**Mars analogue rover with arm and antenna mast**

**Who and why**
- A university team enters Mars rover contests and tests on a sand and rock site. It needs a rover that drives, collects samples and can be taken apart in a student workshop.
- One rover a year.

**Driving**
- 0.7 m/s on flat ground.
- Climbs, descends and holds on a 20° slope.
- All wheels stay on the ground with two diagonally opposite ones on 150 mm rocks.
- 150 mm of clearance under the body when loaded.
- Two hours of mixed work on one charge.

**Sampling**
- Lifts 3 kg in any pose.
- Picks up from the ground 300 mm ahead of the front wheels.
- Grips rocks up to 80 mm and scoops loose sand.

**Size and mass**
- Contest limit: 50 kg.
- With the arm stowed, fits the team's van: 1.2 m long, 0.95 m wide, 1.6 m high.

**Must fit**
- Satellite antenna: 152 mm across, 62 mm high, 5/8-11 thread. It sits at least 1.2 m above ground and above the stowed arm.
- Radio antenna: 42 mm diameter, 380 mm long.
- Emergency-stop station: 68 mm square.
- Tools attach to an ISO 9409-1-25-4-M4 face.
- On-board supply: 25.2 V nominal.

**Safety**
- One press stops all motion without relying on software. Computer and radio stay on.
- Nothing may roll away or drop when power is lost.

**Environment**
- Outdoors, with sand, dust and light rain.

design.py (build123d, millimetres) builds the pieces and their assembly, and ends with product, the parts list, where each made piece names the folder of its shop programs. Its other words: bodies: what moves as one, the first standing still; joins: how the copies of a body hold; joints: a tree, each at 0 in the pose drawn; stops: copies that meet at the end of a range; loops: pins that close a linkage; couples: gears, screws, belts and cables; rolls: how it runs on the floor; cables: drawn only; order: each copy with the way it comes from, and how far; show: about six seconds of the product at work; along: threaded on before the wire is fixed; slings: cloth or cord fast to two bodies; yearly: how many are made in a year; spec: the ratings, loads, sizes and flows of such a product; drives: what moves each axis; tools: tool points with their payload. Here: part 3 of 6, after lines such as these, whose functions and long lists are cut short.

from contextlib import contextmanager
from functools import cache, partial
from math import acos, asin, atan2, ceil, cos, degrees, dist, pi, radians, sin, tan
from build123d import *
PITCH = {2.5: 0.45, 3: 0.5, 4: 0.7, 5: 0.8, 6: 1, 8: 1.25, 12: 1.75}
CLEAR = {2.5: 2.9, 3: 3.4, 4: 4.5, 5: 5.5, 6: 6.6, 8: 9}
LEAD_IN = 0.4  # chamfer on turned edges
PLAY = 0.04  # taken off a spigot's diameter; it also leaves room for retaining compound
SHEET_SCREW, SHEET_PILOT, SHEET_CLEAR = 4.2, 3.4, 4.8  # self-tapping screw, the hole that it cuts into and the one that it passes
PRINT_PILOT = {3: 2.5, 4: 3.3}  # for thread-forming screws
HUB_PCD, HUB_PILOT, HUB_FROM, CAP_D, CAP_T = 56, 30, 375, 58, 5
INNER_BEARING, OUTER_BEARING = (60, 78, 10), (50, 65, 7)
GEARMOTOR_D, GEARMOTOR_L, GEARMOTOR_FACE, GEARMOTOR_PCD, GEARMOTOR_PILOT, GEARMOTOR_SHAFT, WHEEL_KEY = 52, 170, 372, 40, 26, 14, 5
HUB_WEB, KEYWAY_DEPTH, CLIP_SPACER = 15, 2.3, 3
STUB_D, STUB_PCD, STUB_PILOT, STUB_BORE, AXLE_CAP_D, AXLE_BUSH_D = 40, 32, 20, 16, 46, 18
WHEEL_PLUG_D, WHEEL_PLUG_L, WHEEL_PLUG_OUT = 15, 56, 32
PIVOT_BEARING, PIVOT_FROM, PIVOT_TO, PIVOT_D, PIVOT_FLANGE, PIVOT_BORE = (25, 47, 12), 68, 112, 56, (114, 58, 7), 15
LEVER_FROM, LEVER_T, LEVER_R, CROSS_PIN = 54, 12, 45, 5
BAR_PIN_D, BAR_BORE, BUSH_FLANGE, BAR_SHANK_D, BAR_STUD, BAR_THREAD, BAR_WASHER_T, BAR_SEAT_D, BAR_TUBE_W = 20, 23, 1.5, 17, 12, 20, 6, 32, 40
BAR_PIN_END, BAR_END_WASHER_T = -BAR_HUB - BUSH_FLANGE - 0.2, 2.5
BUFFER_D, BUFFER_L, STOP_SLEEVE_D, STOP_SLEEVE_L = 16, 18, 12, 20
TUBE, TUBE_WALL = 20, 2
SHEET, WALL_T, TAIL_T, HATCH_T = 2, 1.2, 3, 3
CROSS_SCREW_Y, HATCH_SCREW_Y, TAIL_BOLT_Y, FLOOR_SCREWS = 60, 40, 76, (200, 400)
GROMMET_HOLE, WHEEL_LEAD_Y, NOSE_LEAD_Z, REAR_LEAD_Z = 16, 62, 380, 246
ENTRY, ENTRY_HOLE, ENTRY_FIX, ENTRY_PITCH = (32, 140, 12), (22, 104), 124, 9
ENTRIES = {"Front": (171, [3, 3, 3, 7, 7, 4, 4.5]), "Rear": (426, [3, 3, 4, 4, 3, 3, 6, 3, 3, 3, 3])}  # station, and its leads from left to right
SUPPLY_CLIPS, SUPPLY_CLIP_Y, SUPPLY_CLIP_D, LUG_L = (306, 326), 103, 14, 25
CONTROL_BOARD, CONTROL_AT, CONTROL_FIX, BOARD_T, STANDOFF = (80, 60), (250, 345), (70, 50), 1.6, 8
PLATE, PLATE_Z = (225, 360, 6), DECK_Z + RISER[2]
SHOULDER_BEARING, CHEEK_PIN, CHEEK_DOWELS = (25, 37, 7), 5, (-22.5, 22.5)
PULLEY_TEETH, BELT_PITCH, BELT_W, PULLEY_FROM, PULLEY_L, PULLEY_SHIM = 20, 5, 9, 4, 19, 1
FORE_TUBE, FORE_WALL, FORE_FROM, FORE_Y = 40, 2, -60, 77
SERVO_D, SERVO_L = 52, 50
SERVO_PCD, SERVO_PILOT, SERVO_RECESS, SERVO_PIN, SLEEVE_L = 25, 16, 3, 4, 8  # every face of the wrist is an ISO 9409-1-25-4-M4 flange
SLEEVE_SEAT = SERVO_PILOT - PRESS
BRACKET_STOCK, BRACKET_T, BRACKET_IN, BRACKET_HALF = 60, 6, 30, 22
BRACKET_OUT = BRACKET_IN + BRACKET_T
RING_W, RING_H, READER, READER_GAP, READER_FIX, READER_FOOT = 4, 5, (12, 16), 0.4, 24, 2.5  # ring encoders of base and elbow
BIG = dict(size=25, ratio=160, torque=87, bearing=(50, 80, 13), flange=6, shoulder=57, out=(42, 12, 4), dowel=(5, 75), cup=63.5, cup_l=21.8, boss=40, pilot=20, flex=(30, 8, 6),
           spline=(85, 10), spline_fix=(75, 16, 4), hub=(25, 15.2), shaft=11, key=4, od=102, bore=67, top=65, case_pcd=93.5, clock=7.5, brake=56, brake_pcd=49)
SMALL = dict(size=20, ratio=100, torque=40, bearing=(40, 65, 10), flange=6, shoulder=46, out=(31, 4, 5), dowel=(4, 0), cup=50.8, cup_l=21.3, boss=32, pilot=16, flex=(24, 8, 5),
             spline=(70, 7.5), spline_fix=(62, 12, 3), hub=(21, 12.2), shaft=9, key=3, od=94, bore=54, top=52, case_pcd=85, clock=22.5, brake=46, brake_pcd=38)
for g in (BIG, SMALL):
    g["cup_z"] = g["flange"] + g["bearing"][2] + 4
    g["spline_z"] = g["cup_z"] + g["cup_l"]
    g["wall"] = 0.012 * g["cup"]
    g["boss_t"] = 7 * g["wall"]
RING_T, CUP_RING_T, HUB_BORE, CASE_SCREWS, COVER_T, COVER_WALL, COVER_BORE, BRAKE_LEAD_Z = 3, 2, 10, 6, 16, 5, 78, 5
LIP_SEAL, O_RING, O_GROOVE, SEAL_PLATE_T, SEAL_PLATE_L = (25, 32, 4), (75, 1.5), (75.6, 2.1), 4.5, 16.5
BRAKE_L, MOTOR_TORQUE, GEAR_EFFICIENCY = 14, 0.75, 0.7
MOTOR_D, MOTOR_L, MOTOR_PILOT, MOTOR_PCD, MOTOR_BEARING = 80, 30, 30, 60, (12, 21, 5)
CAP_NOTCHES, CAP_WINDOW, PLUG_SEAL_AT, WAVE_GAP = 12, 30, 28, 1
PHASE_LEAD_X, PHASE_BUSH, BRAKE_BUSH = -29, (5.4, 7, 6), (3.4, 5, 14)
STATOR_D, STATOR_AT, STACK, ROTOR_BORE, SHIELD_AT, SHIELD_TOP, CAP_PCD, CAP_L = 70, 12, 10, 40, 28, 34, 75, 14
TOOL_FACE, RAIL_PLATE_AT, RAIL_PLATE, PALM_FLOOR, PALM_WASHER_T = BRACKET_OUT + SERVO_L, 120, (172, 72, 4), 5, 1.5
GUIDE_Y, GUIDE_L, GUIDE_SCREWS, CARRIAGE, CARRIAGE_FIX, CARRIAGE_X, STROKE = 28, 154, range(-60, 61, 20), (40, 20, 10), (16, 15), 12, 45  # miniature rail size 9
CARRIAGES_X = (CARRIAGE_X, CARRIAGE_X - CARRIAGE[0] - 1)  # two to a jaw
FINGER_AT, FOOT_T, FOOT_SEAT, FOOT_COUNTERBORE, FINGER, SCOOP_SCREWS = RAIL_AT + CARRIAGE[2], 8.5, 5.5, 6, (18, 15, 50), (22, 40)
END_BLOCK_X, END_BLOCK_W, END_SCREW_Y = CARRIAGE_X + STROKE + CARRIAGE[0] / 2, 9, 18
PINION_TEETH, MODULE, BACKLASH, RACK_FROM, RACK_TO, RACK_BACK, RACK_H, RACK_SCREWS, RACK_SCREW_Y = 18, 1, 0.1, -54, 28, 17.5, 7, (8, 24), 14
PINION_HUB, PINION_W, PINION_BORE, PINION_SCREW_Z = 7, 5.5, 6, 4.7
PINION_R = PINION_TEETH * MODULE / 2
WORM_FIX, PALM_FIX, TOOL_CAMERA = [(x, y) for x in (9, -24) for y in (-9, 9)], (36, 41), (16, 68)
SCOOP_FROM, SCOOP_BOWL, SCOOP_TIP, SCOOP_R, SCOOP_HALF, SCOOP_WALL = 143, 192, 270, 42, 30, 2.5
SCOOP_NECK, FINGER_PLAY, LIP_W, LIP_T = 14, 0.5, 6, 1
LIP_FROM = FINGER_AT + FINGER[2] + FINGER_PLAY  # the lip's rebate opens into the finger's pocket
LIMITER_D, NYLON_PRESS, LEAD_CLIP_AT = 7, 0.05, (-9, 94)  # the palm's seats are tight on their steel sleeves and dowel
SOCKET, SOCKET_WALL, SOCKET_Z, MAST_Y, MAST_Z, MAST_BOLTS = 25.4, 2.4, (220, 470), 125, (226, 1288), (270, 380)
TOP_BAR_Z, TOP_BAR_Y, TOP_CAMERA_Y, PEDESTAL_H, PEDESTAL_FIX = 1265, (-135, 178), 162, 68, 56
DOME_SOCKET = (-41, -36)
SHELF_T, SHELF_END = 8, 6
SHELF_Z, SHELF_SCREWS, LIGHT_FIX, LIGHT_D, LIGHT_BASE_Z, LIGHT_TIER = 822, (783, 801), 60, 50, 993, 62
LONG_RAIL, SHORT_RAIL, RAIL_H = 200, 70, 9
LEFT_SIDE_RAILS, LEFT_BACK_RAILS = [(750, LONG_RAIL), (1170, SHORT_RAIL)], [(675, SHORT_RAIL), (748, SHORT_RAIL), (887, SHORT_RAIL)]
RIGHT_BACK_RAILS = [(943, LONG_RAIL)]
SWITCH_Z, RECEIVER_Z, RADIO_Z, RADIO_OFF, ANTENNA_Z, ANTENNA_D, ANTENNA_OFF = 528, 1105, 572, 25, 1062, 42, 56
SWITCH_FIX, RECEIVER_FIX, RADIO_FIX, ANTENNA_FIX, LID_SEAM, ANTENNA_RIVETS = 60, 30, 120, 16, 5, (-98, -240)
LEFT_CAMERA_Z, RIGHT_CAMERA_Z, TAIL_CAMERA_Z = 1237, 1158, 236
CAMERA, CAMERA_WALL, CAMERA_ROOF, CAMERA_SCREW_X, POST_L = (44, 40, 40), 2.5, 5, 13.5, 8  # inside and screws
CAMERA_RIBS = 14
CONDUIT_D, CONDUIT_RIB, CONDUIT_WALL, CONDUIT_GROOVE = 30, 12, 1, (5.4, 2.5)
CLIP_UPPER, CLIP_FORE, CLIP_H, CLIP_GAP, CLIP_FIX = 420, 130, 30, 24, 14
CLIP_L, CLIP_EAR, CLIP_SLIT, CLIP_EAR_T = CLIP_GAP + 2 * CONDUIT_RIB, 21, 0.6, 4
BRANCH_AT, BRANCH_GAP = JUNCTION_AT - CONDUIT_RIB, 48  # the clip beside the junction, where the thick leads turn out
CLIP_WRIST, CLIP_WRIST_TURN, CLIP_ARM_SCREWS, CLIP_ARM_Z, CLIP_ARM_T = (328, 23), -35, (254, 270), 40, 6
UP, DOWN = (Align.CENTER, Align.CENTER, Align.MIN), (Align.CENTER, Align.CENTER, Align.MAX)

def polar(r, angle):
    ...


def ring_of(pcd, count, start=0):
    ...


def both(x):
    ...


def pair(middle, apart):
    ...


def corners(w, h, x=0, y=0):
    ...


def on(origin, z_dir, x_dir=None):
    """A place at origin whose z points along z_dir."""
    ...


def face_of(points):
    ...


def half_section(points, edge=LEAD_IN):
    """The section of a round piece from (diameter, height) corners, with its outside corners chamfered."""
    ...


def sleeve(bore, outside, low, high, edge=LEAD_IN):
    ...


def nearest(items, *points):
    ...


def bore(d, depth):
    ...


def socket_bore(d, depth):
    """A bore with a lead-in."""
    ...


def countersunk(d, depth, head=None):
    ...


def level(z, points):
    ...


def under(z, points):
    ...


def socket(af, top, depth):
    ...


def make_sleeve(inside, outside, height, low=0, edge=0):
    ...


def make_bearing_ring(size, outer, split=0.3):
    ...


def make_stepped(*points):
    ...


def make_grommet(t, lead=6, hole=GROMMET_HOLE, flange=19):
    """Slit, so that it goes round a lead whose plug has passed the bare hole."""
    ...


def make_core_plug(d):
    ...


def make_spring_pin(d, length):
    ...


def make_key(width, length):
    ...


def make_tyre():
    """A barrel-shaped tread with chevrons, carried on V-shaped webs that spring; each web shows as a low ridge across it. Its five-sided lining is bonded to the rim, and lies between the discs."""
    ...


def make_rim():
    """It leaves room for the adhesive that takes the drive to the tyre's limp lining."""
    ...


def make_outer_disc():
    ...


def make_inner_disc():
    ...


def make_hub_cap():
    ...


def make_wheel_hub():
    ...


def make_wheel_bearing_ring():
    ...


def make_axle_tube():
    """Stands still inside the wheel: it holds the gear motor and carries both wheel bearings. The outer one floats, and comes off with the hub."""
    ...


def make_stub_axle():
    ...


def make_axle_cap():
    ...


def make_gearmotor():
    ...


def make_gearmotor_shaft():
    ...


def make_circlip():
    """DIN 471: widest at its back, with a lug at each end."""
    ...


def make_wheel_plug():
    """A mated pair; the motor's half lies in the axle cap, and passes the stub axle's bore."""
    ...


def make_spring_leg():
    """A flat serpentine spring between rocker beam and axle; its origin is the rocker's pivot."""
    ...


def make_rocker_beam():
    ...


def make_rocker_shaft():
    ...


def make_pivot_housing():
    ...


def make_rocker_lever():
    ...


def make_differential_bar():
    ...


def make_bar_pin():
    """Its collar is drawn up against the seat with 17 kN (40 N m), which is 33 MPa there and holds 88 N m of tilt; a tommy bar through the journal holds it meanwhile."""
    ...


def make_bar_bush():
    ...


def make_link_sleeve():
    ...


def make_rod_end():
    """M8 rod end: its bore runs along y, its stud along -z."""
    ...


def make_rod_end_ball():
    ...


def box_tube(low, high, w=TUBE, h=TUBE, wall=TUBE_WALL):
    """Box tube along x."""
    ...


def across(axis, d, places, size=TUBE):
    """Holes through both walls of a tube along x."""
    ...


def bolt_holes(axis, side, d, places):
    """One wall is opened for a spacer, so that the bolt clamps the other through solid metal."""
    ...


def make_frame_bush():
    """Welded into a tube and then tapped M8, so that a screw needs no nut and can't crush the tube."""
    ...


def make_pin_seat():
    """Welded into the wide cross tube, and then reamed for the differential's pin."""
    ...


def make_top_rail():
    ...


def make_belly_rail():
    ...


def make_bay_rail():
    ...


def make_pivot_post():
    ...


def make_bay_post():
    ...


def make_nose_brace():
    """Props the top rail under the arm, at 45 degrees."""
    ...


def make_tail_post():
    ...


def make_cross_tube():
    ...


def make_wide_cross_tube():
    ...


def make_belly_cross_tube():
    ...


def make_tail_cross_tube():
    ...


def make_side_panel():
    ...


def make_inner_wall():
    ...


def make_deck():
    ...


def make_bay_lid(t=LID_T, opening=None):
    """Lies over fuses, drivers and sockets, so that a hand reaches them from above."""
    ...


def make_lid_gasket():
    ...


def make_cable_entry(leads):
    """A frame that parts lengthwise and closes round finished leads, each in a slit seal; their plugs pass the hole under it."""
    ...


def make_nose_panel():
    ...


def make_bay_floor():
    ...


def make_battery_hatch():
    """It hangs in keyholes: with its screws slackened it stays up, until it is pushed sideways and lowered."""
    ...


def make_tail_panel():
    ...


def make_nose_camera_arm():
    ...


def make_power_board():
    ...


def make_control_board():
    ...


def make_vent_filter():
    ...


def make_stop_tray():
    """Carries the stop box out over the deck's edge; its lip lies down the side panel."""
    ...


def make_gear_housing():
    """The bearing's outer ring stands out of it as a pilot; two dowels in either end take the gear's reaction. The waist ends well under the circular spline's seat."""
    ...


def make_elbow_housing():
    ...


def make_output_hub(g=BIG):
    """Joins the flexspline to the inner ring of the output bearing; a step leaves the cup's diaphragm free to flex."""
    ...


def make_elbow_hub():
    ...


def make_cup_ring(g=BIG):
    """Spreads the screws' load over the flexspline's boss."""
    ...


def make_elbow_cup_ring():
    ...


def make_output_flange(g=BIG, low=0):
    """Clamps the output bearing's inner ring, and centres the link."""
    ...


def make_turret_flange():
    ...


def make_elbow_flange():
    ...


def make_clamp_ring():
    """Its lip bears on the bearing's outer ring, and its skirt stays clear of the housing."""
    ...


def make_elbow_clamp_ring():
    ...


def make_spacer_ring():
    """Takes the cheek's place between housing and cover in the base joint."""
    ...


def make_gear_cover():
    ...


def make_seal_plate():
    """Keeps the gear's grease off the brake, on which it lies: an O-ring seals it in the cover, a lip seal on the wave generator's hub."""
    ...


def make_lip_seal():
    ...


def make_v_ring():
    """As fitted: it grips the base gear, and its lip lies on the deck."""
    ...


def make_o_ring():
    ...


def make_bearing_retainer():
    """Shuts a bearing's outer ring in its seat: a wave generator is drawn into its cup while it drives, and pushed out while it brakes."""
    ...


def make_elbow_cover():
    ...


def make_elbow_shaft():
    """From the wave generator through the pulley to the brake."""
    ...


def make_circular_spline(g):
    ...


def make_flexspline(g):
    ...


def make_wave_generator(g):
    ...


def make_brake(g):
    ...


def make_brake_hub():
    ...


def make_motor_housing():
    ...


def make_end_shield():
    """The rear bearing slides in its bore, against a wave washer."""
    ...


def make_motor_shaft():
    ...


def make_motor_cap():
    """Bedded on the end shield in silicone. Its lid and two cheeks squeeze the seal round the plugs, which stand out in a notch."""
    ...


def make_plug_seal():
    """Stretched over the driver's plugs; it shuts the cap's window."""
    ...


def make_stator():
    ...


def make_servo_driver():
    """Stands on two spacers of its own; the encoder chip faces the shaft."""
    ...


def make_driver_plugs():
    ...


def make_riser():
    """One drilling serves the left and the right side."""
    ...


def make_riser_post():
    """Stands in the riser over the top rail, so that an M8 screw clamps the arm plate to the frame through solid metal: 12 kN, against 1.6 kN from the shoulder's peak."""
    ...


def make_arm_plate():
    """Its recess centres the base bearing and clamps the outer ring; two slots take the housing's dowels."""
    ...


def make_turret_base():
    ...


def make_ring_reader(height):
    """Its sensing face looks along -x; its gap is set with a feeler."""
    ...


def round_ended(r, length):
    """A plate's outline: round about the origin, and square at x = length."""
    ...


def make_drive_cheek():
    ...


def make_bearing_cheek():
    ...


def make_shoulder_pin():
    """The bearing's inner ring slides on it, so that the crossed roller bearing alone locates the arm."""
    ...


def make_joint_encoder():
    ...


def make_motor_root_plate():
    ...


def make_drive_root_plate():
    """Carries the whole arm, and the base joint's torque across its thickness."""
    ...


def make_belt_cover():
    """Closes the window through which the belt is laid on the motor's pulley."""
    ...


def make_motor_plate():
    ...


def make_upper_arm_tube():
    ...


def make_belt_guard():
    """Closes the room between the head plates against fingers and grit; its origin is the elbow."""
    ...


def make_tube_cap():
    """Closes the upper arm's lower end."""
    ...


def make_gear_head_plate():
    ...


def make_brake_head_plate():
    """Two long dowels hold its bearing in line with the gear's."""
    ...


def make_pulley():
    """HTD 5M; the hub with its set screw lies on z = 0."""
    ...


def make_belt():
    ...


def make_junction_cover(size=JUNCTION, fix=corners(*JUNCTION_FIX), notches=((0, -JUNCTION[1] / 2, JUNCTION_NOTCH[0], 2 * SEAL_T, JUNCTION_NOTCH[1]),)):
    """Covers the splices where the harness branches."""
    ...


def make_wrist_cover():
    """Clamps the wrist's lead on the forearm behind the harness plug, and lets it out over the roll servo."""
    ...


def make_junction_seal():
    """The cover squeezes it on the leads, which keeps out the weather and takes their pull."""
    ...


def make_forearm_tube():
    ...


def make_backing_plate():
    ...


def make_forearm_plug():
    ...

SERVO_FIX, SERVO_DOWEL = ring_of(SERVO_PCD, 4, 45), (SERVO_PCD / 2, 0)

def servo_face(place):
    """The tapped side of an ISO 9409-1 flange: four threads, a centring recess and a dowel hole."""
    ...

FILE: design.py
def make_servo():
    with BuildPart() as p:
        revolve(half_section([(0, 0), (SERVO_D, 0), (SERVO_D, SERVO_L - 1), (38.2, SERVO_L - 1), (38.2, SERVO_L - 12), (0, SERVO_L - 12)], 1), Axis.Z)
        servo_face(on((0, 0, 0), (0, 0, -1)))
    return p.part


def make_servo_output():
    with BuildPart() as p:
        revolve(half_section([(0, SERVO_L - 11.9), (38, SERVO_L - 11.9), (38, SERVO_L), (0, SERVO_L)]), Axis.Z)
        servo_face(Pos(0, 0, SERVO_L))
    return p.part


BRACKET_FACES = [on((0, -SERVO_L / 2 - BRACKET_T, 0), (0, -1, 0), (-1, 0, 0)), on((-BRACKET_OUT, 0, 0), (-1, 0, 0), (0, -1, 0))]


def make_wrist_bracket():
    """An angle about the wrist's centre: one leg lies on an end of the pitch servo (-y), the other carries the next joint (-x)."""
    side = SERVO_L / 2 + BRACKET_T
    with BuildPart() as p:
        extrude(Plane.XZ.offset(side) * round_ended(BRACKET_HALF, -BRACKET_OUT), amount=BRACKET_T, dir=(0, 1, 0))
        extrude(Plane.YZ.offset(-BRACKET_OUT) * round_ended(BRACKET_HALF, -side), amount=BRACKET_T, dir=(1, 0, 0))
        with Locations(BRACKET_FACES):
            socket_bore(SLEEVE_SEAT, BRACKET_T)
            with Locations(SERVO_FIX):
                bore(CLEAR[4], BRACKET_T)
            with Locations(SERVO_DOWEL):
                bore(SERVO_PIN, BRACKET_T)
    return p.part


# ================================================================ Gripper
def make_palm():
    height, ear = RAIL_PLATE_AT - TOOL_FACE, TOOL_CAMERA[1] - TOOL_FACE
    with BuildPart() as p:
        Box(50, 54, height, align=UP)
        chamfer(p.edges().filter_by(Axis.Z), 2)
        with Locations((0, 0, PALM_FLOOR)):
            Box(50, 33, height, align=UP, mode=Mode.SUBTRACT)
        with BuildSketch(Plane.XZ.offset(27)):
            with Locations((TOOL_CAMERA[0] - 4, (height + ear) / 2 - 6)):
                RectangleRounded(26, height - ear + 8, 6)
        extrude(amount=7)
        for places, d in ((SERVO_FIX, LIMITER_D), ([SERVO_DOWEL], SERVO_PIN), ([(0, 0)], SERVO_PILOT)):
            with level(PALM_FLOOR, places):
                bore(d - NYLON_PRESS, PALM_FLOOR)
        with Locations(on((LEAD_CLIP_AT[0], -27, LEAD_CLIP_AT[1] - TOOL_FACE), (0, -1, 0))):
            bore(PRINT_PILOT[4], 10.5)
        with level(height, corners(*PALM_FIX)):
            bore(PRINT_PILOT[3], 14)
        with Locations(on((TOOL_CAMERA[0], -34, ear), (0, -1, 0))):
            bore(PRINT_PILOT[4], 7)
    return p.part


def make_palm_washer():
    """Holds the nylon floor down; the screws clamp it on four steel sleeves, which don't creep."""
    with BuildPart() as p:
        with BuildSketch():
            RectangleRounded(32, 32, 3)
            with Locations(SERVO_FIX):
                Circle(CLEAR[4] / 2, mode=Mode.SUBTRACT)
        extrude(amount=PALM_WASHER_T)
    return p.part


END_SCREWS = corners(2 * END_BLOCK_X + END_BLOCK_W, 2 * END_SCREW_Y)


def make_rail_plate():
    t = RAIL_PLATE[2]
    with BuildPart() as p:
        with BuildSketch():
            RectangleRounded(*RAIL_PLATE[:2], 3)
            Circle(7.5, mode=Mode.SUBTRACT)
            with Locations([(x, 0) for x in both(54)]):
                RectangleRounded(36, 26, 5, mode=Mode.SUBTRACT)
        extrude(amount=t)
        with level(t, [(s * x, s * GUIDE_Y) for x in GUIDE_SCREWS for s in (-1, 1)] + END_SCREWS):
            bore(3, t)
        with level(t, WORM_FIX):
            countersunk(3, t)
        with level(t, corners(*PALM_FIX)):
            countersunk(3, t, 5.8)
    return p.part


def make_worm_motor():
    with BuildPart() as p:
        with Locations((-8.5, 0, 0)):
            Box(46, 32, 25, align=DOWN)
        with Locations(on((-31.5, 0, -12.5), (-1, 0, 0))):
            Cylinder(12.2, 31, align=UP)
        bore(6.1, 15)
        with Locations(WORM_FIX):
            bore(3, 5)
    return p.part


def make_worm_shaft():
    with BuildPart() as p:
        with Locations((0, 0, -14.9)):
            Cylinder(2.99, 27.9, align=UP)
        with Locations((3.5, 0, 2)):
            Box(2, 6, 11, align=UP, mode=Mode.SUBTRACT)
    return p.part


def gear_face(teeth, m):
    """Involute teeth of 20 degrees, with a tooth on +x."""
    r, inv = teeth * m / 2, lambda a: tan(a) - a
    base = r * cos(radians(20))
    half = lambda rho: degrees((pi * m / 2 - BACKLASH) / (2 * r) + inv(radians(20)) - inv(acos(base / rho)))
    radii = [base + (r + m - base) * k / 4 for k in range(5)]
    with BuildSketch() as s:
        with BuildLine():
            for a in (360 * k / teeth for k in range(teeth)):
                root, step = r - 1.25 * m, 360 / teeth
                Line(polar(root, a - half(base)), polar(base, a - half(base)))
                Spline([polar(rho, a - half(rho)) for rho in radii])
                ThreePointArc(polar(r + m, a - half(r + m)), polar(r + m + 0.05, a), polar(r + m, a + half(r + m)))
                Spline([polar(rho, a + half(rho)) for rho in radii[::-1]])
                Polyline(polar(base, a + half(base)), polar(root, a + half(base)), polar(root, a + step - half(base)))
        make_face()
    return s.sketch.face()


def pinion_blank():
    tip, top = 2 * (PINION_R + MODULE), PINION_HUB + PINION_W
    with BuildPart() as p:
        revolve(half_section([(PINION_BORE, 0), (14, 0), (14, PINION_HUB), (tip, PINION_HUB), (tip, top), (PINION_BORE, top)], 0.3), Axis.Z)
    return p.part


def make_pinion():
    with BuildPart() as p:
        add(pinion_blank())
        extrude(gear_face(PINION_TEETH, MODULE), amount=PINION_HUB + PINION_W, dir=(0, 0, 1), mode=Mode.INTERSECT)
        with Locations(on((7, 0, PINION_SCREW_Z), (1, 0, 0))):
            bore(4, 7)
    return p.part


RACK_GAPS = [(k + 0.5) * pi * MODULE for k in range(-17, 2)]


def make_rack():
    gap = lambda y: (pi * MODULE / 2 + BACKLASH) / 2 - y * tan(radians(20))
    with BuildPart() as p:
        with BuildSketch():
            Polygon((RACK_FROM, PINION_R - MODULE), (RACK_TO, PINION_R - MODULE), (RACK_TO, RACK_BACK), (RACK_FROM, RACK_BACK), align=None)
            with Locations([(x, PINION_R) for x in RACK_GAPS]):
                Polygon((-gap(-1.5), -1.5), (gap(-1.5), -1.5), (gap(1.25), 1.25), (-gap(1.25), 1.25), align=None, mode=Mode.SUBTRACT)
        extrude(amount=RACK_H)
        with level(RACK_H, [(x, RACK_SCREW_Y) for x in RACK_SCREWS]):
            bore(3, RACK_H)
    return p.part


def make_guide_rail():
    with BuildPart() as p:
        Box(GUIDE_L, 9, 6.5, align=UP)
        with Locations((0, -4.5, 4), (0, 4.5, 4)):
            Box(GUIDE_L, 1.6, 1.6, mode=Mode.SUBTRACT)
        with level(6.5, [(x, 0) for x in GUIDE_SCREWS]):
            bore(3.5, 6.5)
            bore(6, 3.5)
    return p.part


def make_carriage():
    with BuildPart() as p:
        with Locations((0, 0, 2)):
            Box(*CARRIAGE[:2], CARRIAGE[2] - 2, align=UP)
        Box(CARRIAGE[0], 9.1, 6.8, align=UP, mode=Mode.SUBTRACT)
        with Locations((0, -4.5, 4), (0, 4.5, 4)):
            Box(CARRIAGE[0], 1.5, 1.5)
        with level(CARRIAGE[2], corners(*CARRIAGE_FIX)):
            bore(3, 3)
    return p.part


FINGER_SCREWS = [at for x in CARRIAGES_X for at in corners(*CARRIAGE_FIX, x, GUIDE_Y)]


def make_finger():
    """Its foot bridges two carriages, which take the grip's moment as a pair of forces."""
    (w, t, h), heel, inner, outer = FINGER, CARRIAGES_X[1] - 13, GUIDE_Y - 12, GUIDE_Y + 12
    with BuildPart() as p:
        with BuildSketch() as s:
            Polygon((0, -t / 2), (30, -t / 2), (30, outer), (heel, outer), (heel, inner), (0, inner), align=None)
            fillet(nearest(s.vertices(), (0, inner)), 7)
        extrude(amount=FOOT_T)
        with Locations((0, -t / 2, 0)):
            Box(w, t, h, align=Align.MIN)
        with level(FOOT_T, FINGER_SCREWS + [(x, RACK_SCREW_Y) for x in RACK_SCREWS]):
            bore(CLEAR[3], FOOT_T)
            bore(FOOT_COUNTERBORE, FOOT_T - FOOT_SEAT)
        with Locations([on((w / 2, t / 2, z), (0, 1, 0)) for z in SCOOP_SCREWS]):
            bore(4, t)
    return p.part


def scoop_body(inset):
    """The scoop half's form, less inset: the common part of its side and top outlines."""
    r, half, neck, knee = SCOOP_R - inset, SCOOP_HALF - inset, SCOOP_NECK - inset, SCOOP_TIP - SCOOP_R
    with BuildPart() as p:
        with BuildSketch(Plane.XZ):
            with BuildLine():
                Polyline((0.1 - inset, knee + r), (0.1 - inset, SCOOP_FROM), (28 - inset, SCOOP_FROM), (r, SCOOP_BOWL + 6), (r, knee + 12))
                RadiusArc((r, knee + 12), (12, knee + r), 12 - r)
                Line((12, knee + r), (0.1 - inset, knee + r))
            make_face()
        extrude(amount=half, both=True)
        extrude(Plane.YZ * face_of([(-neck, SCOOP_FROM), (neck, SCOOP_FROM), (neck, SCOOP_BOWL - 14), (half + 0.1, SCOOP_BOWL + 14), (half + 0.1, SCOOP_TIP + 1),
                                    (-half - 0.1, SCOOP_TIP + 1), (-half - 0.1, SCOOP_BOWL + 14), (-neck, SCOOP_BOWL - 14)]), amount=50, both=True, mode=Mode.INTERSECT)
    return p.part


def lip_face():
    """A band round the bowl's mouth."""
    low, knee = SCOOP_NECK + (SCOOP_HALF - SCOOP_NECK) * (LIP_FROM - SCOOP_BOWL + 14) / 28, SCOOP_BOWL + 14
    with BuildSketch() as s:
        Polygon((-low, LIP_FROM), (low, LIP_FROM), (SCOOP_HALF, knee), (SCOOP_HALF, SCOOP_TIP), (-SCOOP_HALF, SCOOP_TIP), (-SCOOP_HALF, knee), align=None)
        offset(amount=-LIP_W, kind=Kind.INTERSECTION, mode=Mode.SUBTRACT)
    return s.sketch.face()


def make_scoop_lip():
    """Grips what is too big for the bowl, and seals the bowl against sand."""
    with BuildPart() as p:
        extrude(lip_face(), amount=LIP_T, dir=(0, 0, 1))
    return p.part


def make_scoop():
    w, t, h = FINGER
    with BuildPart() as p:
        add(scoop_body(0))
        add(split(scoop_body(SCOOP_WALL), Plane.XY.offset(FINGER_AT + h + 4), mode=Mode.PRIVATE), mode=Mode.SUBTRACT)
        extrude(Plane.YZ.offset(LIP_T) * lip_face(), amount=SCOOP_WALL, dir=(1, 0, 0))
        with Locations((0, 0, LIP_FROM)):
            Box(2 * LIP_T, 3 * SCOOP_HALF, SCOOP_TIP, align=UP, mode=Mode.SUBTRACT)
        with Locations((0, 0, FINGER_AT)):
            Box(2 * w, t + FINGER_PLAY, h + FINGER_PLAY, align=UP, mode=Mode.SUBTRACT)
        with Locations([on((w / 2, s * SCOOP_NECK, FINGER_AT + z), (0, s, 0)) for z, s in zip(SCOOP_SCREWS, (-1, 1))]):
            bore(CLEAR[4], 8)
    return p.part


def make_end_block():
    with BuildPart() as p:
        Box(END_BLOCK_W, RAIL_PLATE[1], 9, align=UP)
        chamfer(p.edges().group_by(Axis.Z)[-1].filter_by(Axis.X), 2)
        with level(9, [(0, y) for y in both(END_SCREW_Y)]):
            bore(CLEAR[3], 9)
    return p.part


# ================================================================ Mast; uprights run along their own x, with z toward the rear
def rail_screws(rails):
    return [z + dz for z, length in rails for dz in both(length / 2 - 15)]


def make_left_upright():
    with BuildPart() as p:
        box_tube(*MAST_Z)
        bolt_holes("z", 1, 5, [*MAST_BOLTS, TOP_BAR_Z])
        across("z", SHEET_PILOT, rail_screws(LEFT_BACK_RAILS))
        across("z", CLEAR[4], pair(SWITCH_Z, SWITCH_FIX))
        across("y", SHEET_PILOT, [*rail_screws(LEFT_SIDE_RAILS), *SHELF_SCREWS])
        across("y", CLEAR[4], pair(RECEIVER_Z, RECEIVER_FIX))
        across("y", SHEET_PILOT, [LEFT_CAMERA_Z])
    return p.part


def make_right_upright():
    with BuildPart() as p:
        box_tube(*MAST_Z)
        bolt_holes("z", 1, 5, [*MAST_BOLTS, TOP_BAR_Z])
        across("z", SHEET_PILOT, rail_screws(RIGHT_BACK_RAILS))
        across("z", CLEAR[4], pair(RADIO_Z, RADIO_FIX) + pair(ANTENNA_Z, ANTENNA_FIX))
        across("y", SHEET_PILOT, SHELF_SCREWS)
        across("y", SHEET_PILOT, [RIGHT_CAMERA_Z])
    return p.part


def make_mast_socket():
    with BuildPart() as p:
        box_tube(*SOCKET_Z, SOCKET, SOCKET, SOCKET_WALL)
        across("z", CLEAR[5], MAST_BOLTS, SOCKET)
    return p.part


def make_mast_tie():
    with BuildPart() as p:
        box_tube(SOCKET / 2 + 0.5 - MAST_Y, MAST_Y - SOCKET / 2 - 0.5)
        bolt_holes("y", 1, 6, both(TAIL_BOLT_Y))
    return p.part


def make_top_bar():
    with BuildPart() as p:
        box_tube(*TOP_BAR_Y)
        bolt_holes("y", 1, 5, both(MAST_Y))
        across("y", SHEET_PILOT, [TOP_CAMERA_Y])
        across("z", SHEET_PILOT, both(PEDESTAL_FIX / 2))
    return p.part


def make_mount_rail(length):
    """A slotted rail that cameras and cable ties clip to."""
    with BuildPart() as p:
        Box(length, TUBE, RAIL_H, align=UP)
        chamfer(p.edges().filter_by(Axis.X).group_by(Axis.Z)[-1], 2.5)
        with Locations((0, 0, RAIL_H)), GridLocations(10, 0, length // 10 - 1, 1):
            Box(5, TUBE, 3, align=DOWN, mode=Mode.SUBTRACT)
        with level(RAIL_H, [(x, 0) for x in both(length / 2 - 15)]):
            bore(SHEET_CLEAR, RAIL_H)
            bore(8.6, 5)
    return p.part


def make_long_rail():
    return make_mount_rail(LONG_RAIL)


def make_short_rail():
    return make_mount_rail(SHORT_RAIL)


def make_upright_cap():
    """As fitted: it is stretched over the tube's end."""
    with BuildPart() as p:
        with Locations((0, 0, 1.5)):
            Box(TUBE + 3, TUBE + 3, 13, align=DOWN)
        fillet(p.edges().filter_by(Axis.Z), 1.5)
        Box(TUBE - 0.2, TUBE - 0.2, 13, align=DOWN, mode=Mode.SUBTRACT)
    return p.part


def make_strap():
    """Goes round an upright and the leads on its front."""
    with BuildPart() as p:
        with BuildSketch():
            with Locations((-4, 0)):
                RectangleRounded(TUBE + 11, TUBE + 3, 1.5)
                Rectangle(TUBE + 8, TUBE, mode=Mode.SUBTRACT)
        extrude(amount=12, both=True)
    return p.part


def make_light_shelf():
    half, keel, drop = MAST_Y - TUBE / 2, 15, 46
    with BuildPart() as p:
        Cylinder(42, SHELF_T, align=DOWN)
        Box(TUBE, 2 * half, keel, align=DOWN)
        for s in (-1, 1):
            extrude(Plane.YZ * face_of([(s * half, -keel), (s * half, -drop), (s * (half - 16), -drop), (s * (half - 22), -keel - 6), (s * (half - 60), -keel)]), amount=TUBE / 2, both=True)
        with Locations((0, 0, -keel)):
            Box(TUBE - 6, 2 * (half - SHELF_END), drop, align=DOWN, mode=Mode.SUBTRACT)
        with Locations([on((0, s * half, z - SHELF_Z), (0, s, 0)) for z in SHELF_SCREWS for s in (-1, 1)]):
            bore(SHEET_CLEAR, SHELF_END)
        with Locations(ring_of(LIGHT_FIX, 2)):
            bore(CLEAR[4], SHELF_T)
        bore(8, keel)
    return p.part


def make_light_foot():
    with BuildPart() as p:
        revolve(half_section([(0, 0), (80, 0), (80, 9), (60, 12), (0, 12)], 1), Axis.Z)
        with under(0, ring_of(LIGHT_FIX, 2)):
            bore(4, 9)
    return p.part


def make_light_pole():
    top = LIGHT_BASE_Z - 33 - SHELF_Z - 12
    with BuildPart() as p:
        Box(44, 70, 16, align=UP)
        fillet(p.edges().filter_by(Axis.Z), 12)
        Cylinder(12, 32, align=UP)
        Cylinder(8, top, align=UP)
    return p.part


def make_light_tier():
    return make_stepped((0, 0), (LIGHT_D + 2, 0), (LIGHT_D + 2, 6), (LIGHT_D, 7), (LIGHT_D, LIGHT_TIER - 1), (LIGHT_D - 2, LIGHT_TIER), (0, LIGHT_TIER))


def make_pedestal():
    with BuildPart() as p:
        Box(TUBE + 8, PEDESTAL_FIX + 16, 8, align=UP)
        Box(34, 42, PEDESTAL_H, align=UP)
        with Locations((17, 0, 12)):
            Box(4, 30, PEDESTAL_H - 24, align=UP, mode=Mode.SUBTRACT)
        with under(0, [(0, 0)]):
            bore(28.5, PEDESTAL_H - 10)
            bore(16.5, PEDESTAL_H)
        with level(8, [(0, y) for y in both(PEDESTAL_FIX / 2)]):
            bore(SHEET_CLEAR, 8)
    return p.part


def make_dome_bolt():
    with BuildPart() as p:
        Cylinder(11.9, 15.9, align=UP)
        socket(12.7, 15.9, 8)
        Cylinder(15.875 / 2, 25.4, align=DOWN)  # 5/8-11 UNC
    return p.part


def make_dome():
    with BuildPart() as p:
        with BuildSketch(Plane.XZ):
            with BuildLine():
                Polyline((0, 18), (15.875 / 2, 18), (15.875 / 2, 0), (28, 0), (46, 22), (74, 27), (76, 31), (76, 34))
                Spline((76, 34), (62, 48), (35, 58), (0, 62), tangents=((-0.3, 1), (-1, 0)))
                Line((0, 62), (0, 18))
            make_face()
        revolve(axis=Axis.Z)
        revolve(sleeve(150, 154, 33, 34, 0), Axis.Z, mode=Mode.SUBTRACT)  # the seam between shell and base
        with level(24, [DOME_SOCKET]):
            Cylinder(5, 22, align=DOWN)
        with level(2, [DOME_SOCKET]):
            Cone(3, 7, 24, align=DOWN)  # the plug's boot
    return p.part


def make_mast_unit(size, middle, fix, plugs, ports=0, notch=0):
    """A bought box whose back is screwed to an upright; plugs: (x, y) of its sockets, on its upper or lower end."""
    with BuildPart() as p:
        with Locations((0, middle, 0)):
            Box(*size, align=UP)
        fillet(p.edges().filter_by(Axis.X), 3)
        with BuildSketch(Plane.XY.offset(LID_SEAM)), Locations((0, middle)):
            Rectangle(size[0] + 2, size[1] + 2)
            Rectangle(size[0] - 1.6, size[1] - 1.6, mode=Mode.SUBTRACT)
        extrude(amount=0.8, mode=Mode.SUBTRACT)
        with Locations([on((x, y, size[2] / 2), (1 if x > 0 else -1, 0, 0)) for x, y in plugs]):
            Cylinder(4.5, 12, align=UP)
        if ports:
            with Locations((-32, middle, size[2])), GridLocations(0, 18, 1, ports):
                Box(11, 12, 8, align=DOWN, mode=Mode.SUBTRACT)
        if notch:
            with Locations([(x, middle, size[2]) for x in both(size[0] / 2)]):
                Box(8, notch, 3, align=DOWN, mode=Mode.SUBTRACT)
        with under(0, [(x, 0) for x in both(fix / 2)]):
            bore(4, 12)
    return p.part


def make_mast_block(length, height, fix):
    with BuildPart() as p:
        Box(length, TUBE, height, align=UP)
        fillet(p.edges().filter_by(Axis.Z), 3)
        with level(height, [(x, 0) for x in both(fix / 2)]):
            bore(CLEAR[4], height)
        if length > 60:
            with Locations((0, 0, height / 2)), GridLocations(fix / 2 - 8, 0, 2, 1):
                Box(fix / 2 - 16, TUBE, height - 8, mode=Mode.SUBTRACT)
    return p.part


def make_radio_mount():
    return make_mast_block(RADIO_FIX + 20, RADIO_OFF, RADIO_FIX)


ANTENNA_BLOCK = 20


def make_antenna_block():
    return make_mast_block(32, ANTENNA_BLOCK, ANTENNA_FIX)


def make_antenna_clamp():
    """A slit collar; a screw across the slit draws it shut."""
    back = ANTENNA_OFF - ANTENNA_BLOCK
    with BuildPart() as p:
        with BuildSketch():
            Circle(ANTENNA_D / 2 + 3.5)
            with Locations((-back, 0)):
                Rectangle(back, TUBE, align=(Align.MIN, Align.CENTER))
            with Locations((0, ANTENNA_D / 2 + 6)):
                Rectangle(22, 16)
            Circle(ANTENNA_D / 2, mode=Mode.SUBTRACT)
            with Locations((4, ANTENNA_D / 2 + 5)):
                Rectangle(2, 22, mode=Mode.SUBTRACT)
        extrude(amount=16, both=True)
        with Locations([on((-back, 0, z), (-1, 0, 0)) for z in both(ANTENNA_FIX / 2)]):
            bore(PRINT_PILOT[4], 12)
        with Locations(on((11, ANTENNA_D / 2 + 8, 0), (1, 0, 0))):
            bore(CLEAR[4], 7)
            bore(PRINT_PILOT[4], 22)
    return p.part


def make_antenna():
    with BuildPart() as p:
        revolve(half_section([(0, -255), (ANTENNA_D, -255), (ANTENNA_D, 110), (ANTENNA_D + 3, 110), (ANTENNA_D + 3, 125), (0, 125)], 1), Axis.Z)
        with level(-255, [(x, 0) for x in both(8)]):
            Cylinder(5.5, 24, align=DOWN)
        with Locations([on((0, -ANTENNA_D / 2, z), (0, -1, 0)) for z in ANTENNA_RIVETS]):
            bore(5, 1)  # sunk rivets
    return p.part


# ================================================================ Cameras and conduit
def make_camera_case():
    """Looks along +x and turns about z on its screw; the module slides in from behind, and a screw holds it under the roof."""
    length, w, h = CAMERA
    with BuildPart() as p:
        Box(length, w, h, align=UP)
        chamfer(p.edges().filter_by(Axis.X), 4)
        with Locations((-CAMERA_WALL, 0, h - CAMERA_ROOF)):
            Box(length, w - 10, h - 14, align=DOWN, mode=Mode.SUBTRACT)
        with Locations(on((length / 2, 0, h / 2 + 2), (1, 0, 0))):
            bore(17, CAMERA_WALL)
        with level(h, [(0, 0)]):
            bore(8.6, h - 4)
            bore(CLEAR[4], h)
        with level(h, [(CAMERA_SCREW_X, 0)]):
            countersunk(3, CAMERA_ROOF)
        with Locations((length / 2 - 14, 0, h)):
            Box(1.2, w, 0.8, align=DOWN, mode=Mode.SUBTRACT)
        with Locations([(0, y, z) for y in both(w / 2) for z in pair(h / 2, CAMERA_RIBS)]):
            Box(length, 3, 3, mode=Mode.SUBTRACT)
    return p.part


def make_camera_module():
    length, w, h = CAMERA
    with BuildPart() as p:
        with Locations((length / 2 - CAMERA_WALL, 0, h - CAMERA_ROOF)):
            Box(length - 10, w - 10.6, h - 14.6, align=(Align.MAX, Align.CENTER, Align.MAX))
        with Locations(on((0, 0, h / 2 + 2), (1, 0, 0))):
            Cylinder(8, length / 2 + 10, align=UP)
            Cylinder(6, length / 2 + 10, align=DOWN)
        with level(h - CAMERA_ROOF, [(CAMERA_SCREW_X, 0)]):
            bore(3, 6)
    return p.part


def make_camera_post():
    with BuildPart() as p:
        revolve(sleeve(CLEAR[4], 22, 0, POST_L, 0.8), Axis.Z)
    return p.part


def conduit_seat():
    """The room for one rib's length of conduit along x, with a rib that locks in its groove."""
    d, half, (w, depth) = CONDUIT_D - 0.1, CONDUIT_RIB / 2 + 0.1, CONDUIT_GROOVE
    root = CONDUIT_D - 2 * depth + 0.8
    return Rot(0, 90, 0) * make_stepped((0, -half), (d, -half), (d, 0.3 - w / 2), (root, -0.4), (root, 0.4), (d, w / 2 - 0.3), (d, half), (0, half))


def saddles(gap):
    return both((gap + CONDUIT_RIB) / 2)


def make_conduit_clip(gap=CLIP_GAP):
    """Two ribbed saddles for the ends of two conduits, with room for branches between them; it runs along x."""
    top = CLIP_H - CLIP_SLIT / 2
    with BuildPart() as p:
        with BuildSketch(Plane.YZ):
            side = [(11, 0), (11, 10), (CLIP_EAR + 4, top - 9), (CLIP_EAR + 4, top)]
            Polygon(*side, *((-y, z) for y, z in side[::-1]), align=None)
        extrude(amount=gap / 2 + CONDUIT_RIB, both=True)
        with Locations((0, 0, 10)):
            Box(gap, 2 * CONDUIT_D, CLIP_H, align=UP, mode=Mode.SUBTRACT)
        with level(CLIP_H, [(x, 0) for x in saddles(gap)]):
            add(conduit_seat(), mode=Mode.SUBTRACT)
        with level(top, [(x, y) for x in saddles(gap) for y in both(CLIP_EAR)]):
            bore(PRINT_PILOT[3], 9)
        with level(CLIP_H, [(x, 0) for x in both(CLIP_FIX / 2)]):
            bore(8.6, CLIP_H - 6)
            bore(SHEET_CLEAR, CLIP_H)
    return p.part


def make_branch_clip():
    return make_conduit_clip(BRANCH_GAP)


def make_conduit_cap():
    """Two screws draw it down on a saddle of the clip; its origin is on the conduit's axis."""
    low, top = CLIP_SLIT / 2, CLIP_SLIT / 2 + CLIP_EAR_T
    with BuildPart() as p:
        with BuildSketch(Plane.YZ):
            Circle(CONDUIT_D / 2 + 3)
            Rectangle(2 * CLIP_EAR + 8, 2 * top)
        extrude(amount=CONDUIT_RIB / 2, both=True)
        split(bisect_by=Plane.XY.offset(low))
        add(conduit_seat(), mode=Mode.SUBTRACT)
        with level(top, [(0, y) for y in both(CLIP_EAR)]):
            countersunk(3, CLIP_EAR_T, 5.8)
    return p.part


def make_conduit_arm():
    """Reaches past the roll servo, whose lead winds in under it, and carries the clip in which the last conduit ends."""
    foot, (x, y) = sum(CLIP_ARM_SCREWS) / 2, CLIP_WRIST
    reach = polar(CLIP_FIX / 2, CLIP_WRIST_TURN)
    screws = [(x + s * reach[0], y + s * reach[1]) for s in (-1, 1)]
    with BuildPart() as p:
        with BuildSketch(Plane.XY.offset(CLIP_ARM_Z)) as s:
            Polygon((foot - 16, -10), (foot + 30, -10), (x + 16, y - 18), (x + 16, y + 4), (x - 10, y + 18), (foot - 16, 12), align=None)
            fillet(s.vertices(), 5)
        extrude(amount=CLIP_ARM_T)
        with Locations((foot, 0, FORE_TUBE / 2)):
            Box(26, 16, CLIP_ARM_Z - FORE_TUBE / 2, align=UP)
        with level(CLIP_ARM_Z + CLIP_ARM_T, [(at, 0) for at in CLIP_ARM_SCREWS]):
            bore(SHEET_CLEAR, CLIP_ARM_Z)
        with level(CLIP_ARM_Z + CLIP_ARM_T, screws):
            bore(PRINT_PILOT[4], CLIP_ARM_T)
    return p.part


def make_lead_clip(d=9):
    """A P-clip; its leads run along x, beside its screw."""
    t, off = 1.2, d / 2 + 5.5
    with BuildPart() as p:
        with BuildSketch(Plane.YZ):
            with Locations((off, d / 2 + t)):
                Circle(d / 2 + t)
            with Locations((-5, 0)):
                Rectangle(off + 5, 2 * t, align=Align.MIN)
            with Locations((off, d / 2 + t)):
                Circle(d / 2, mode=Mode.SUBTRACT)
        extrude(amount=5, both=True)
        with level(2 * t, [(0, 0)]):
            bore(CLEAR[4], 2 * t)
    return p.part


def course(points):
    """The conduit's middle line through (point, direction or None); it runs straight where two points share a direction."""
    edges, run = [], [points[0]]
    for a, b in zip(points, points[1:]):
        run.append(b)
        if b[1] is not None:
            straight = len(run) == 2 and (Vector(b[0]) - Vector(a[0])).normalized().dot(Vector(b[1])) > 0.9999
            edges.append(Edge.make_line(a[0], b[0]) if straight else Edge.make_spline([Vector(p) for p, _ in run], [Vector(run[0][1]), Vector(b[1])], scale=False))
            run = [b]
    return Wire(edges)


def make_conduit(points):
    line = course(points)
    (w, depth), held, side, outside, inside = CONDUIT_GROOVE, 4, Vector(0.3, 1, 0.1), [], []
    ends, between = [(k + 0.5) * CONDUIT_RIB for k in range(held)], line.length - 2 * held * CONDUIT_RIB
    ribs = round(between / CONDUIT_RIB)
    grooves = [*ends, *(held * CONDUIT_RIB + (k + 0.5) * between / ribs for k in range(ribs)), *(line.length - s for s in ends[::-1])]
    for s, d in [(0, 0), *((at + ds, d) for at in grooves for ds, d in ((-w / 2, 0), (0, 2 * depth), (w / 2, 0))), (line.length, 0)]:
        way = line % (s / line.length)
        side = (side - way * side.dot(way)).normalized()
        plane = Plane(line @ (s / line.length), side, way)
        outside.append(Wire.make_circle((CONDUIT_D - d) / 2 - 0.05, plane))
        inside.append(Wire.make_circle((CONDUIT_D - d) / 2 - CONDUIT_WALL, plane))
    skins = [f for wires in (outside, inside) for a, b in zip(wires, wires[1:]) for f in Face.make_surface_from_curves(a, b).faces()]
    return Solid(Shell([*skins, Face(outside[0], [inside[0]]), Face(outside[-1], [inside[-1]])])).fix()


# ================================================================ Pieces: what each is made of, or what is bought
MAKE, PIECES, LENGTHS = {}, {}, {}
AL, AL7, AL5, PROFILE, STEEL = "aluminium 6061-T6", "aluminium 7075-T6", "aluminium 5052-H32", "aluminium 6063-T6", "stainless steel 303"
BARE, BLACK, WHITE, BLACK_PRINT, WHITE_PRINT = "aluminium", "#1e1e22 aluminium", "white paint", "black plastic", "white plastic"


def made(material, finish, *makers, **more):
    for make in makers:
        name = make.__name__[5:].replace("_", " ").capitalize()
        MAKE[name], PIECES[name] = make, {"folder": make.__name__[5:], "material": material, "finish": finish, **more}


def bought(name, make, sold_as, material=None, finish=None, grams=None, threads=(), **more):
    given = {"material": material, "finish": finish, "grams": grams, "threads": list(threads)}
    MAKE[name], PIECES[name] = make, {"bought": sold_as, **{k: v for k, v in given.items() if v}, **more}


def female(d, points, z0, z1, pitch=None):
    return [{"male": False, "d": d, "pitch": pitch or PITCH[d], "from": [x, y, z0], "to": [x, y, z1]} for x, y in points]


def male(d, z0, z1, pitch=None):
    return [{"male": True, "d": d, "pitch": pitch or PITCH[d], "from": [0, 0, z0], "to": [0, 0, z1]}]


def bearing(name, size, sold_as, grams=None, split=0.3):
    for ring, share in (("inner", 0.4), ("outer", 0.6)):
        bought(f"{name} {ring}", partial(make_bearing_ring, size, ring == "outer", split), sold_as, *(("bearing steel", "ground steel", round(grams * share)) if grams else ()))


made("TPU", "#7d7d78 plastic", make_tyre, inside=BLACK_PRINT)
made("rubber NR", "black rubber", make_scoop_lip)
made("rubber EPDM", "black rubber", make_lid_gasket, make_plug_seal, make_junction_seal)
made("PA12", BLACK_PRINT, make_conduit_clip, make_branch_clip, make_conduit_cap, make_rim, make_motor_cap, make_junction_cover, make_long_rail, make_short_rail, make_radio_mount, make_antenna_block, make_camera_post)

made("PA12", WHITE_PRINT, make_stop_tray, make_belt_guard, make_tube_cap, make_wrist_cover, make_palm, make_scoop, make_end_block, make_light_shelf, make_pedestal, make_antenna_clamp, make_camera_case, make_conduit_arm)
made(AL, "#b4aaa2 aluminium", make_outer_disc, make_inner_disc)
made(AL, BARE, make_frame_bush, make_pin_seat, make_hub_cap, make_wheel_bearing_ring, make_axle_tube, make_stub_axle, make_axle_cap, make_rocker_beam, make_pivot_housing, make_link_sleeve, make_nose_camera_arm,
     make_gear_housing, make_elbow_housing, make_output_flange, make_turret_flange, make_elbow_flange, make_clamp_ring, make_elbow_clamp_ring, make_spacer_ring, make_elbow_cover,
     make_end_shield, make_arm_plate, make_turret_base, make_drive_cheek, make_bearing_cheek, make_motor_root_plate, make_drive_root_plate, make_gear_head_plate, make_brake_head_plate,
     make_seal_plate, make_backing_plate, make_forearm_plug, make_wrist_bracket, make_palm_washer, make_rail_plate, make_finger, make_belt_cover, make_riser_post)
made(AL, BLACK, make_gear_cover, make_motor_housing, make_motor_plate)
made(AL7, BARE, make_wheel_hub, make_rocker_lever, make_differential_bar, make_output_hub, make_elbow_hub, make_cup_ring, make_elbow_cup_ring, make_motor_shaft, make_shoulder_pin)
made(AL7, BLACK, make_spring_leg)
made(PROFILE, BARE, make_top_rail, make_belly_rail, make_bay_rail, make_pivot_post, make_bay_post, make_tail_post, make_nose_brace, make_cross_tube, make_wide_cross_tube, make_belly_cross_tube, make_tail_cross_tube, make_riser,
     make_upper_arm_tube, make_forearm_tube, make_left_upright, make_right_upright, make_mast_socket, make_mast_tie, make_top_bar)
made(AL5, WHITE, make_side_panel, make_deck, make_nose_panel, make_tail_panel, make_bay_lid)
made(AL5, BARE, make_inner_wall, make_bay_floor, make_battery_hatch)
made(STEEL, "stainless steel", make_rocker_shaft, make_bar_pin, make_elbow_shaft, make_pinion)
made("brass C360", "brass", make_rack)
made(AL, BARE, make_bearing_retainer)
made("FR4", "green", make_power_board, make_control_board)

bearing("Inner wheel bearing", INNER_BEARING, "thin section bearing 60 x 78 x 10, radial, sealed, 11.4 kN", 103)
bearing("Outer wheel bearing", OUTER_BEARING, "thin section bearing 50 x 65 x 7, radial, sealed, 6.1 kN", 51)
bearing("Rocker bearing", PIVOT_BEARING, "BEARING 6005")
bearing("Motor bearing", MOTOR_BEARING, "BEARING 6801")
bearing("Shoulder bearing", SHOULDER_BEARING, "BEARING 6805")
bearing("Output bearing", BIG["bearing"], "crossed roller bearing 50 x 80 x 13, sealed, 20.9 kN", 270, 0.47)
bearing("Elbow bearing", SMALL["bearing"], "crossed roller bearing 40 x 65 x 10, sealed, 10.6 kN", 160, 0.47)
for name, g, series, grams in (("Gear", BIG, "high-torque ", (210, 84, 126)), ("Elbow", SMALL, "", (130, 56, 84))):
    sold_as = f"strain wave reducer, {series}cup component set {g['size']}, {g['ratio']} to 1, {g['torque']} N m"
    for part, make, weight in zip(("circular spline", "flexspline", "wave generator"), (make_circular_spline, make_flexspline, make_wave_generator), grams):
        bought(f"{name} {part}", partial(make, g), sold_as, "alloy steel", "bright steel", weight)
    bought(f"{name} key", partial(make_key, g["key"], 4 + 2 * g["key"]), f"parallel key DIN 6885 A {g['key']} x {g['key']} x {4 + 2 * g['key']}", "steel C45", "bright steel", round(g["key"] ** 3 / 42, 1))
WHEEL_MOTOR = "brushless planetary gear motor 52 mm, 24 V 150 W, 53 to 1, 66 rpm, 15 N m, with spring-applied brake, Hall sensors and encoder"
bought("Wheel motor", make_gearmotor, WHEEL_MOTOR, "steel", "black steel", 1280, female(5, ring_of(GEARMOTOR_PCD, 4), 0, -12))
bought("Wheel motor shaft", make_gearmotor_shaft, WHEEL_MOTOR, "steel", "bright steel", 70)
bought("Circlip", make_circlip, "external circlip DIN 471 60 x 2", "spring steel", "black steel", 13, flexible=True)
bought("Circlip spacer", partial(make_sleeve, INNER_BEARING[0] + 0.1, INNER_BEARING[0] + 6, CLIP_SPACER), f"steel spacer ring 60 x 66 x {CLIP_SPACER}", "steel", "bright steel", 14)
bought("Wheel plug", make_wheel_plug, "keyed inline motor plug pair 15 mm, 3 x 15 A and 10 signal pins, IP66", "PA6", BLACK_PRINT, 16)
FRAMELESS = f"frameless torque motor 70 x 10, bore 40, {MOTOR_TORQUE} N m at 7.2 A, wound for 24 V"
bought("Stator", make_stator, FRAMELESS, "laminated silicon steel", "copper", 192)
bought("Rotor", partial(make_sleeve, ROTOR_BORE, 49.8, STACK + 1), FRAMELESS, "steel ring with neodymium magnets", "nickel", 72)
for name, g, watts, torque, grams in (("Gear", BIG, 8, 1.3, 180), ("Elbow", SMALL, 6, 0.6, 110)):
    sold_as = f"flat spring-applied holding brake 24 V {watts} W, {torque} N m, {g['brake']} x {BRAKE_L}, D bore 12"
    bought(f"{name} brake", partial(make_brake, g), sold_as, "steel", "zinc steel", grams)
    bought(f"{name} brake hub", make_brake_hub, sold_as, "steel", "bright steel", 20)
bought("Lip seal", make_lip_seal, "rotary shaft seal {} x {} x {}, springless, NBR".format(*LIP_SEAL), "rubber NBR", "black rubber", 2)
bought("Cover O-ring", make_o_ring, "ORING {}x{}".format(*O_RING))
for name, d in (("Hub plug", HUB_BORE), ("Shaft plug", PIVOT_BORE)):
    bought(name, partial(make_core_plug, d), f"cup core plug {d} x 4", "steel", "zinc steel", d // 7)
bought("Deck seal", make_v_ring, "V-ring VA-100, 90 free, for shafts of 98 to 105, NBR", "rubber NBR", "black rubber", 13)
bought("Wave washer", partial(make_sleeve, 18, 20.8, WAVE_GAP), "wave spring washer 18 x 20.8 x 0.2, 1.8 free, 20 N at 1", "spring steel", "black steel", 0.1, flexible=True)
DRIVER = "CAN servo driver 10 to 44 V 20 A, varnished, with 14-bit on-axis encoder, enable input and low-side brake switch"
bought("Servo driver", make_servo_driver, DRIVER, "FR4", "green", 16)
bought("Servo driver plugs", make_driver_plugs, DRIVER, "PA6", "#e0b030 plastic", 6)
bought("Encoder magnet", partial(make_sleeve, 0, 6, 2.5), "MAGNET 6x2.5")
bought("Joint encoder", make_joint_encoder, "absolute magnetic encoder 14 bit, on-axis, 5 V, 40 mm", "PA6", BLACK_PRINT, 18)
for name, d, height in (("Base", BIG["shoulder"], 6), ("Elbow", SMALL["od"], 11)):
    bought(f"{name} encoder ring", partial(make_sleeve, d + PLAY, d + 2 * RING_W, RING_H, edge=0.3), f"magnetic code ring {d} x {d + 2 * RING_W} x {RING_H}, absolute", "steel", "black steel", round(d * 0.4))
    bought(f"{name} encoder head", partial(make_ring_reader, height), f"read head {height} high for a code ring, absolute, 17 bit, 5 V, SSI, sealed", "PA6", BLACK_PRINT, height)
bought("Pulley", make_pulley, "timing pulley HTD 5M, 20 teeth, 9 mm belt, bore 12", "aluminium 6061", BARE, 28, [{"male": False, "d": 4, "pitch": 0.7, "from": [12, 0, 4], "to": [6, 0, 4]}])
bought("Belt", make_belt, "timing belt round-tooth 5 mm, 9 wide, endless, 960 long, 192 teeth", "rubber", "black rubber", 30, flexible=True)
bought("Pulley shim", partial(make_sleeve, 12.1, 14.6, PULLEY_SHIM), f"shim ring 12 x 15 x {PULLEY_SHIM}", "steel", "bright steel", 0.5)
bought("Lever shim", partial(make_sleeve, 25.1, 31, 2), "shim ring 25 x 31 x 2", "steel", "bright steel", 4)
bought("Shaft end washer", partial(make_sleeve, 3.2, 15, 1.2), "large washer 3.2 x 15 x 1.2", "steel", "zinc steel", 2)
SERVO = "servo actuator 52 x 50, 24 V 40 W, strain wave 100 to 1, 9 N m, with brake fed from its enable input, 14-bit encoder, CAN driver, and sockets in and out"
bought("Wrist servo", make_servo, SERVO, "aluminium", BARE, 300, female(4, SERVO_FIX, 0, 8))
bought("Wrist servo output", make_servo_output, SERVO, "steel", "bright steel", 80, female(4, SERVO_FIX, SERVO_L, SERVO_L - 8))
bought("Centring sleeve", partial(make_sleeve, 12.5, SERVO_PILOT, SLEEVE_L, edge=LEAD_IN), f"centring sleeve 12.5 x {SERVO_PILOT} x {SLEEVE_L}", "steel", "bright steel", 5)
bought("Palm sleeve", partial(make_sleeve, CLEAR[4], LIMITER_D, PALM_FLOOR, edge=0.2), f"knurled compression limiter {CLEAR[4]} x {LIMITER_D} x {PALM_FLOOR}", "steel", "zinc steel", 1)
bought("Lead clip", make_lead_clip, "P-clip 9 mm, for a 4 mm screw", "PA6", BLACK_PRINT, 1)
bought("Supply clip", partial(make_lead_clip, SUPPLY_CLIP_D), f"P-clip {SUPPLY_CLIP_D} mm, for a 4 mm screw", "PA6", BLACK_PRINT, 2)
WORM = "worm gear motor 24 V 10 rpm, 1.6 N m, 46 x 32, shaft 6 mm, with encoder and CAN driver"
bought("Gripper motor", make_worm_motor, WORM, "zinc", "dark grey steel", 150, female(3, WORM_FIX, 0, -5))
bought("Gripper motor shaft", make_worm_shaft, WORM, "steel", "bright steel", 7)
GUIDE = "profile rail miniature 9, cut to 154, with two long carriages, 2.55 kN each"
bought("Guide rail", make_guide_rail, GUIDE, "steel", "dark grey steel", 58)
bought("Carriage", make_carriage, GUIDE, "steel", "bright steel", 26, female(3, corners(*CARRIAGE_FIX), CARRIAGE[2], CARRIAGE[2] - 3))
ROD_END = "rod end M8, male, right-hand, bore 8, 10 kN"
bought("Rod end", make_rod_end, ROD_END, "zinc steel", "zinc steel", 22, male(8, -42, -17))
bought("Rod end ball", make_rod_end_ball, ROD_END, "bearing steel", "chrome", 10)
bought("Bar bush", make_bar_bush, "flanged plain bush 20 x 23 x 16.5, flange 30, plastic", "acetal (POM)", "dark grey plastic", 3)
bought("Bar washer", partial(make_sleeve, 13, 30, BAR_WASHER_T), "heavy washer DIN 7349 M12, 30 x 6", "steel", "zinc steel", 27)
bought("Bar end washer", partial(make_sleeve, 6.4, 30, BAR_END_WASHER_T), f"large washer 6.4 x 30 x {BAR_END_WASHER_T}", "steel", "zinc steel", 13)
bought("Lever pin", partial(make_spring_pin, CROSS_PIN, 40), "roll pin 5 x 40, slotted spring steel", "spring steel", "black steel", 3.7)  # it is 5.5 across when free, and drawn as fitted
bought("Stop sleeve", partial(make_sleeve, 8.4, STOP_SLEEVE_D, STOP_SLEEVE_L, edge=0.2), "steel spacer sleeve 8.4 x 12 x 20", "steel", "zinc steel", 9)
bought("Rocker buffer", partial(make_sleeve, STOP_SLEEVE_D + PLAY, BUFFER_D, BUFFER_L), "rubber sleeve 12 x 16 x 18, 80 Shore A", "rubber", "black rubber", 2)
bought("Clinch nut", partial(make_stepped, (5, -0.9), (6.4, -0.9), (6.4, 0), (8.7, 0), (8.7, 2), (5, 2)), "CLINCH M5")
bought("Standoff", partial(make_sleeve, 3, 4.2, STANDOFF), f"STANDOFF M3x{STANDOFF}")
bought("Rivet nut", partial(make_stepped, (5.6, 0), (7, 0), (7, 12), (5, 12), (5, 6), (5.6, 6)), "rivet nut M5, small countersunk head", "steel", "zinc steel", 2, female(5, [(0, 0)], 6, 12))  # its head and fold are left off
for name, t, lead in (("Deck", SHEET, 6), ("Tail", TAIL_T, 5), ("Nose", WALL_T, 6)):
    bought(f"{name} grommet", partial(make_grommet, t, lead), f"slit rubber grommet {lead} x {GROMMET_HOLE} x {t}", "rubber", "black rubber", 2)
bought("Plate grommet", partial(make_grommet, PLATE[2], 12, flange=GROMMET_HOLE + 1.5), f"slit rubber grommet 12 x {GROMMET_HOLE} x {PLATE[2]}", "rubber", "black rubber", 1)
bought("Axle cable bush", partial(make_grommet, CAP_T, WHEEL_PLUG_D - 0.2, AXLE_BUSH_D, STUB_PILOT - 0.2), f"slit rubber grommet {WHEEL_PLUG_D} x {AXLE_BUSH_D} x {CAP_T}", "rubber", "black rubber", 1)
for name, (_, leads) in ENTRIES.items():
    bought(f"{name} cable entry", partial(make_cable_entry, leads), f"split cable entry frame {ENTRY[1]} x {ENTRY[0]}, with gasket and {len(leads)} slit seals, IP65", "PA6", BLACK_PRINT, 48)
bought("Vent filter", make_vent_filter, "fan filter 60 x 60 x 3, with mat", "ABS", BLACK_PRINT, 7)
for name, (hole, d, length) in (("Phase lead bush", PHASE_BUSH), ("Brake lead bush", BRAKE_BUSH)):
    bought(name, partial(make_sleeve, hole, d - PLAY, length, edge=0.2), f"insulating cable bush {hole} x {d} x {length}", "PA6", BLACK_PRINT, 0.1)
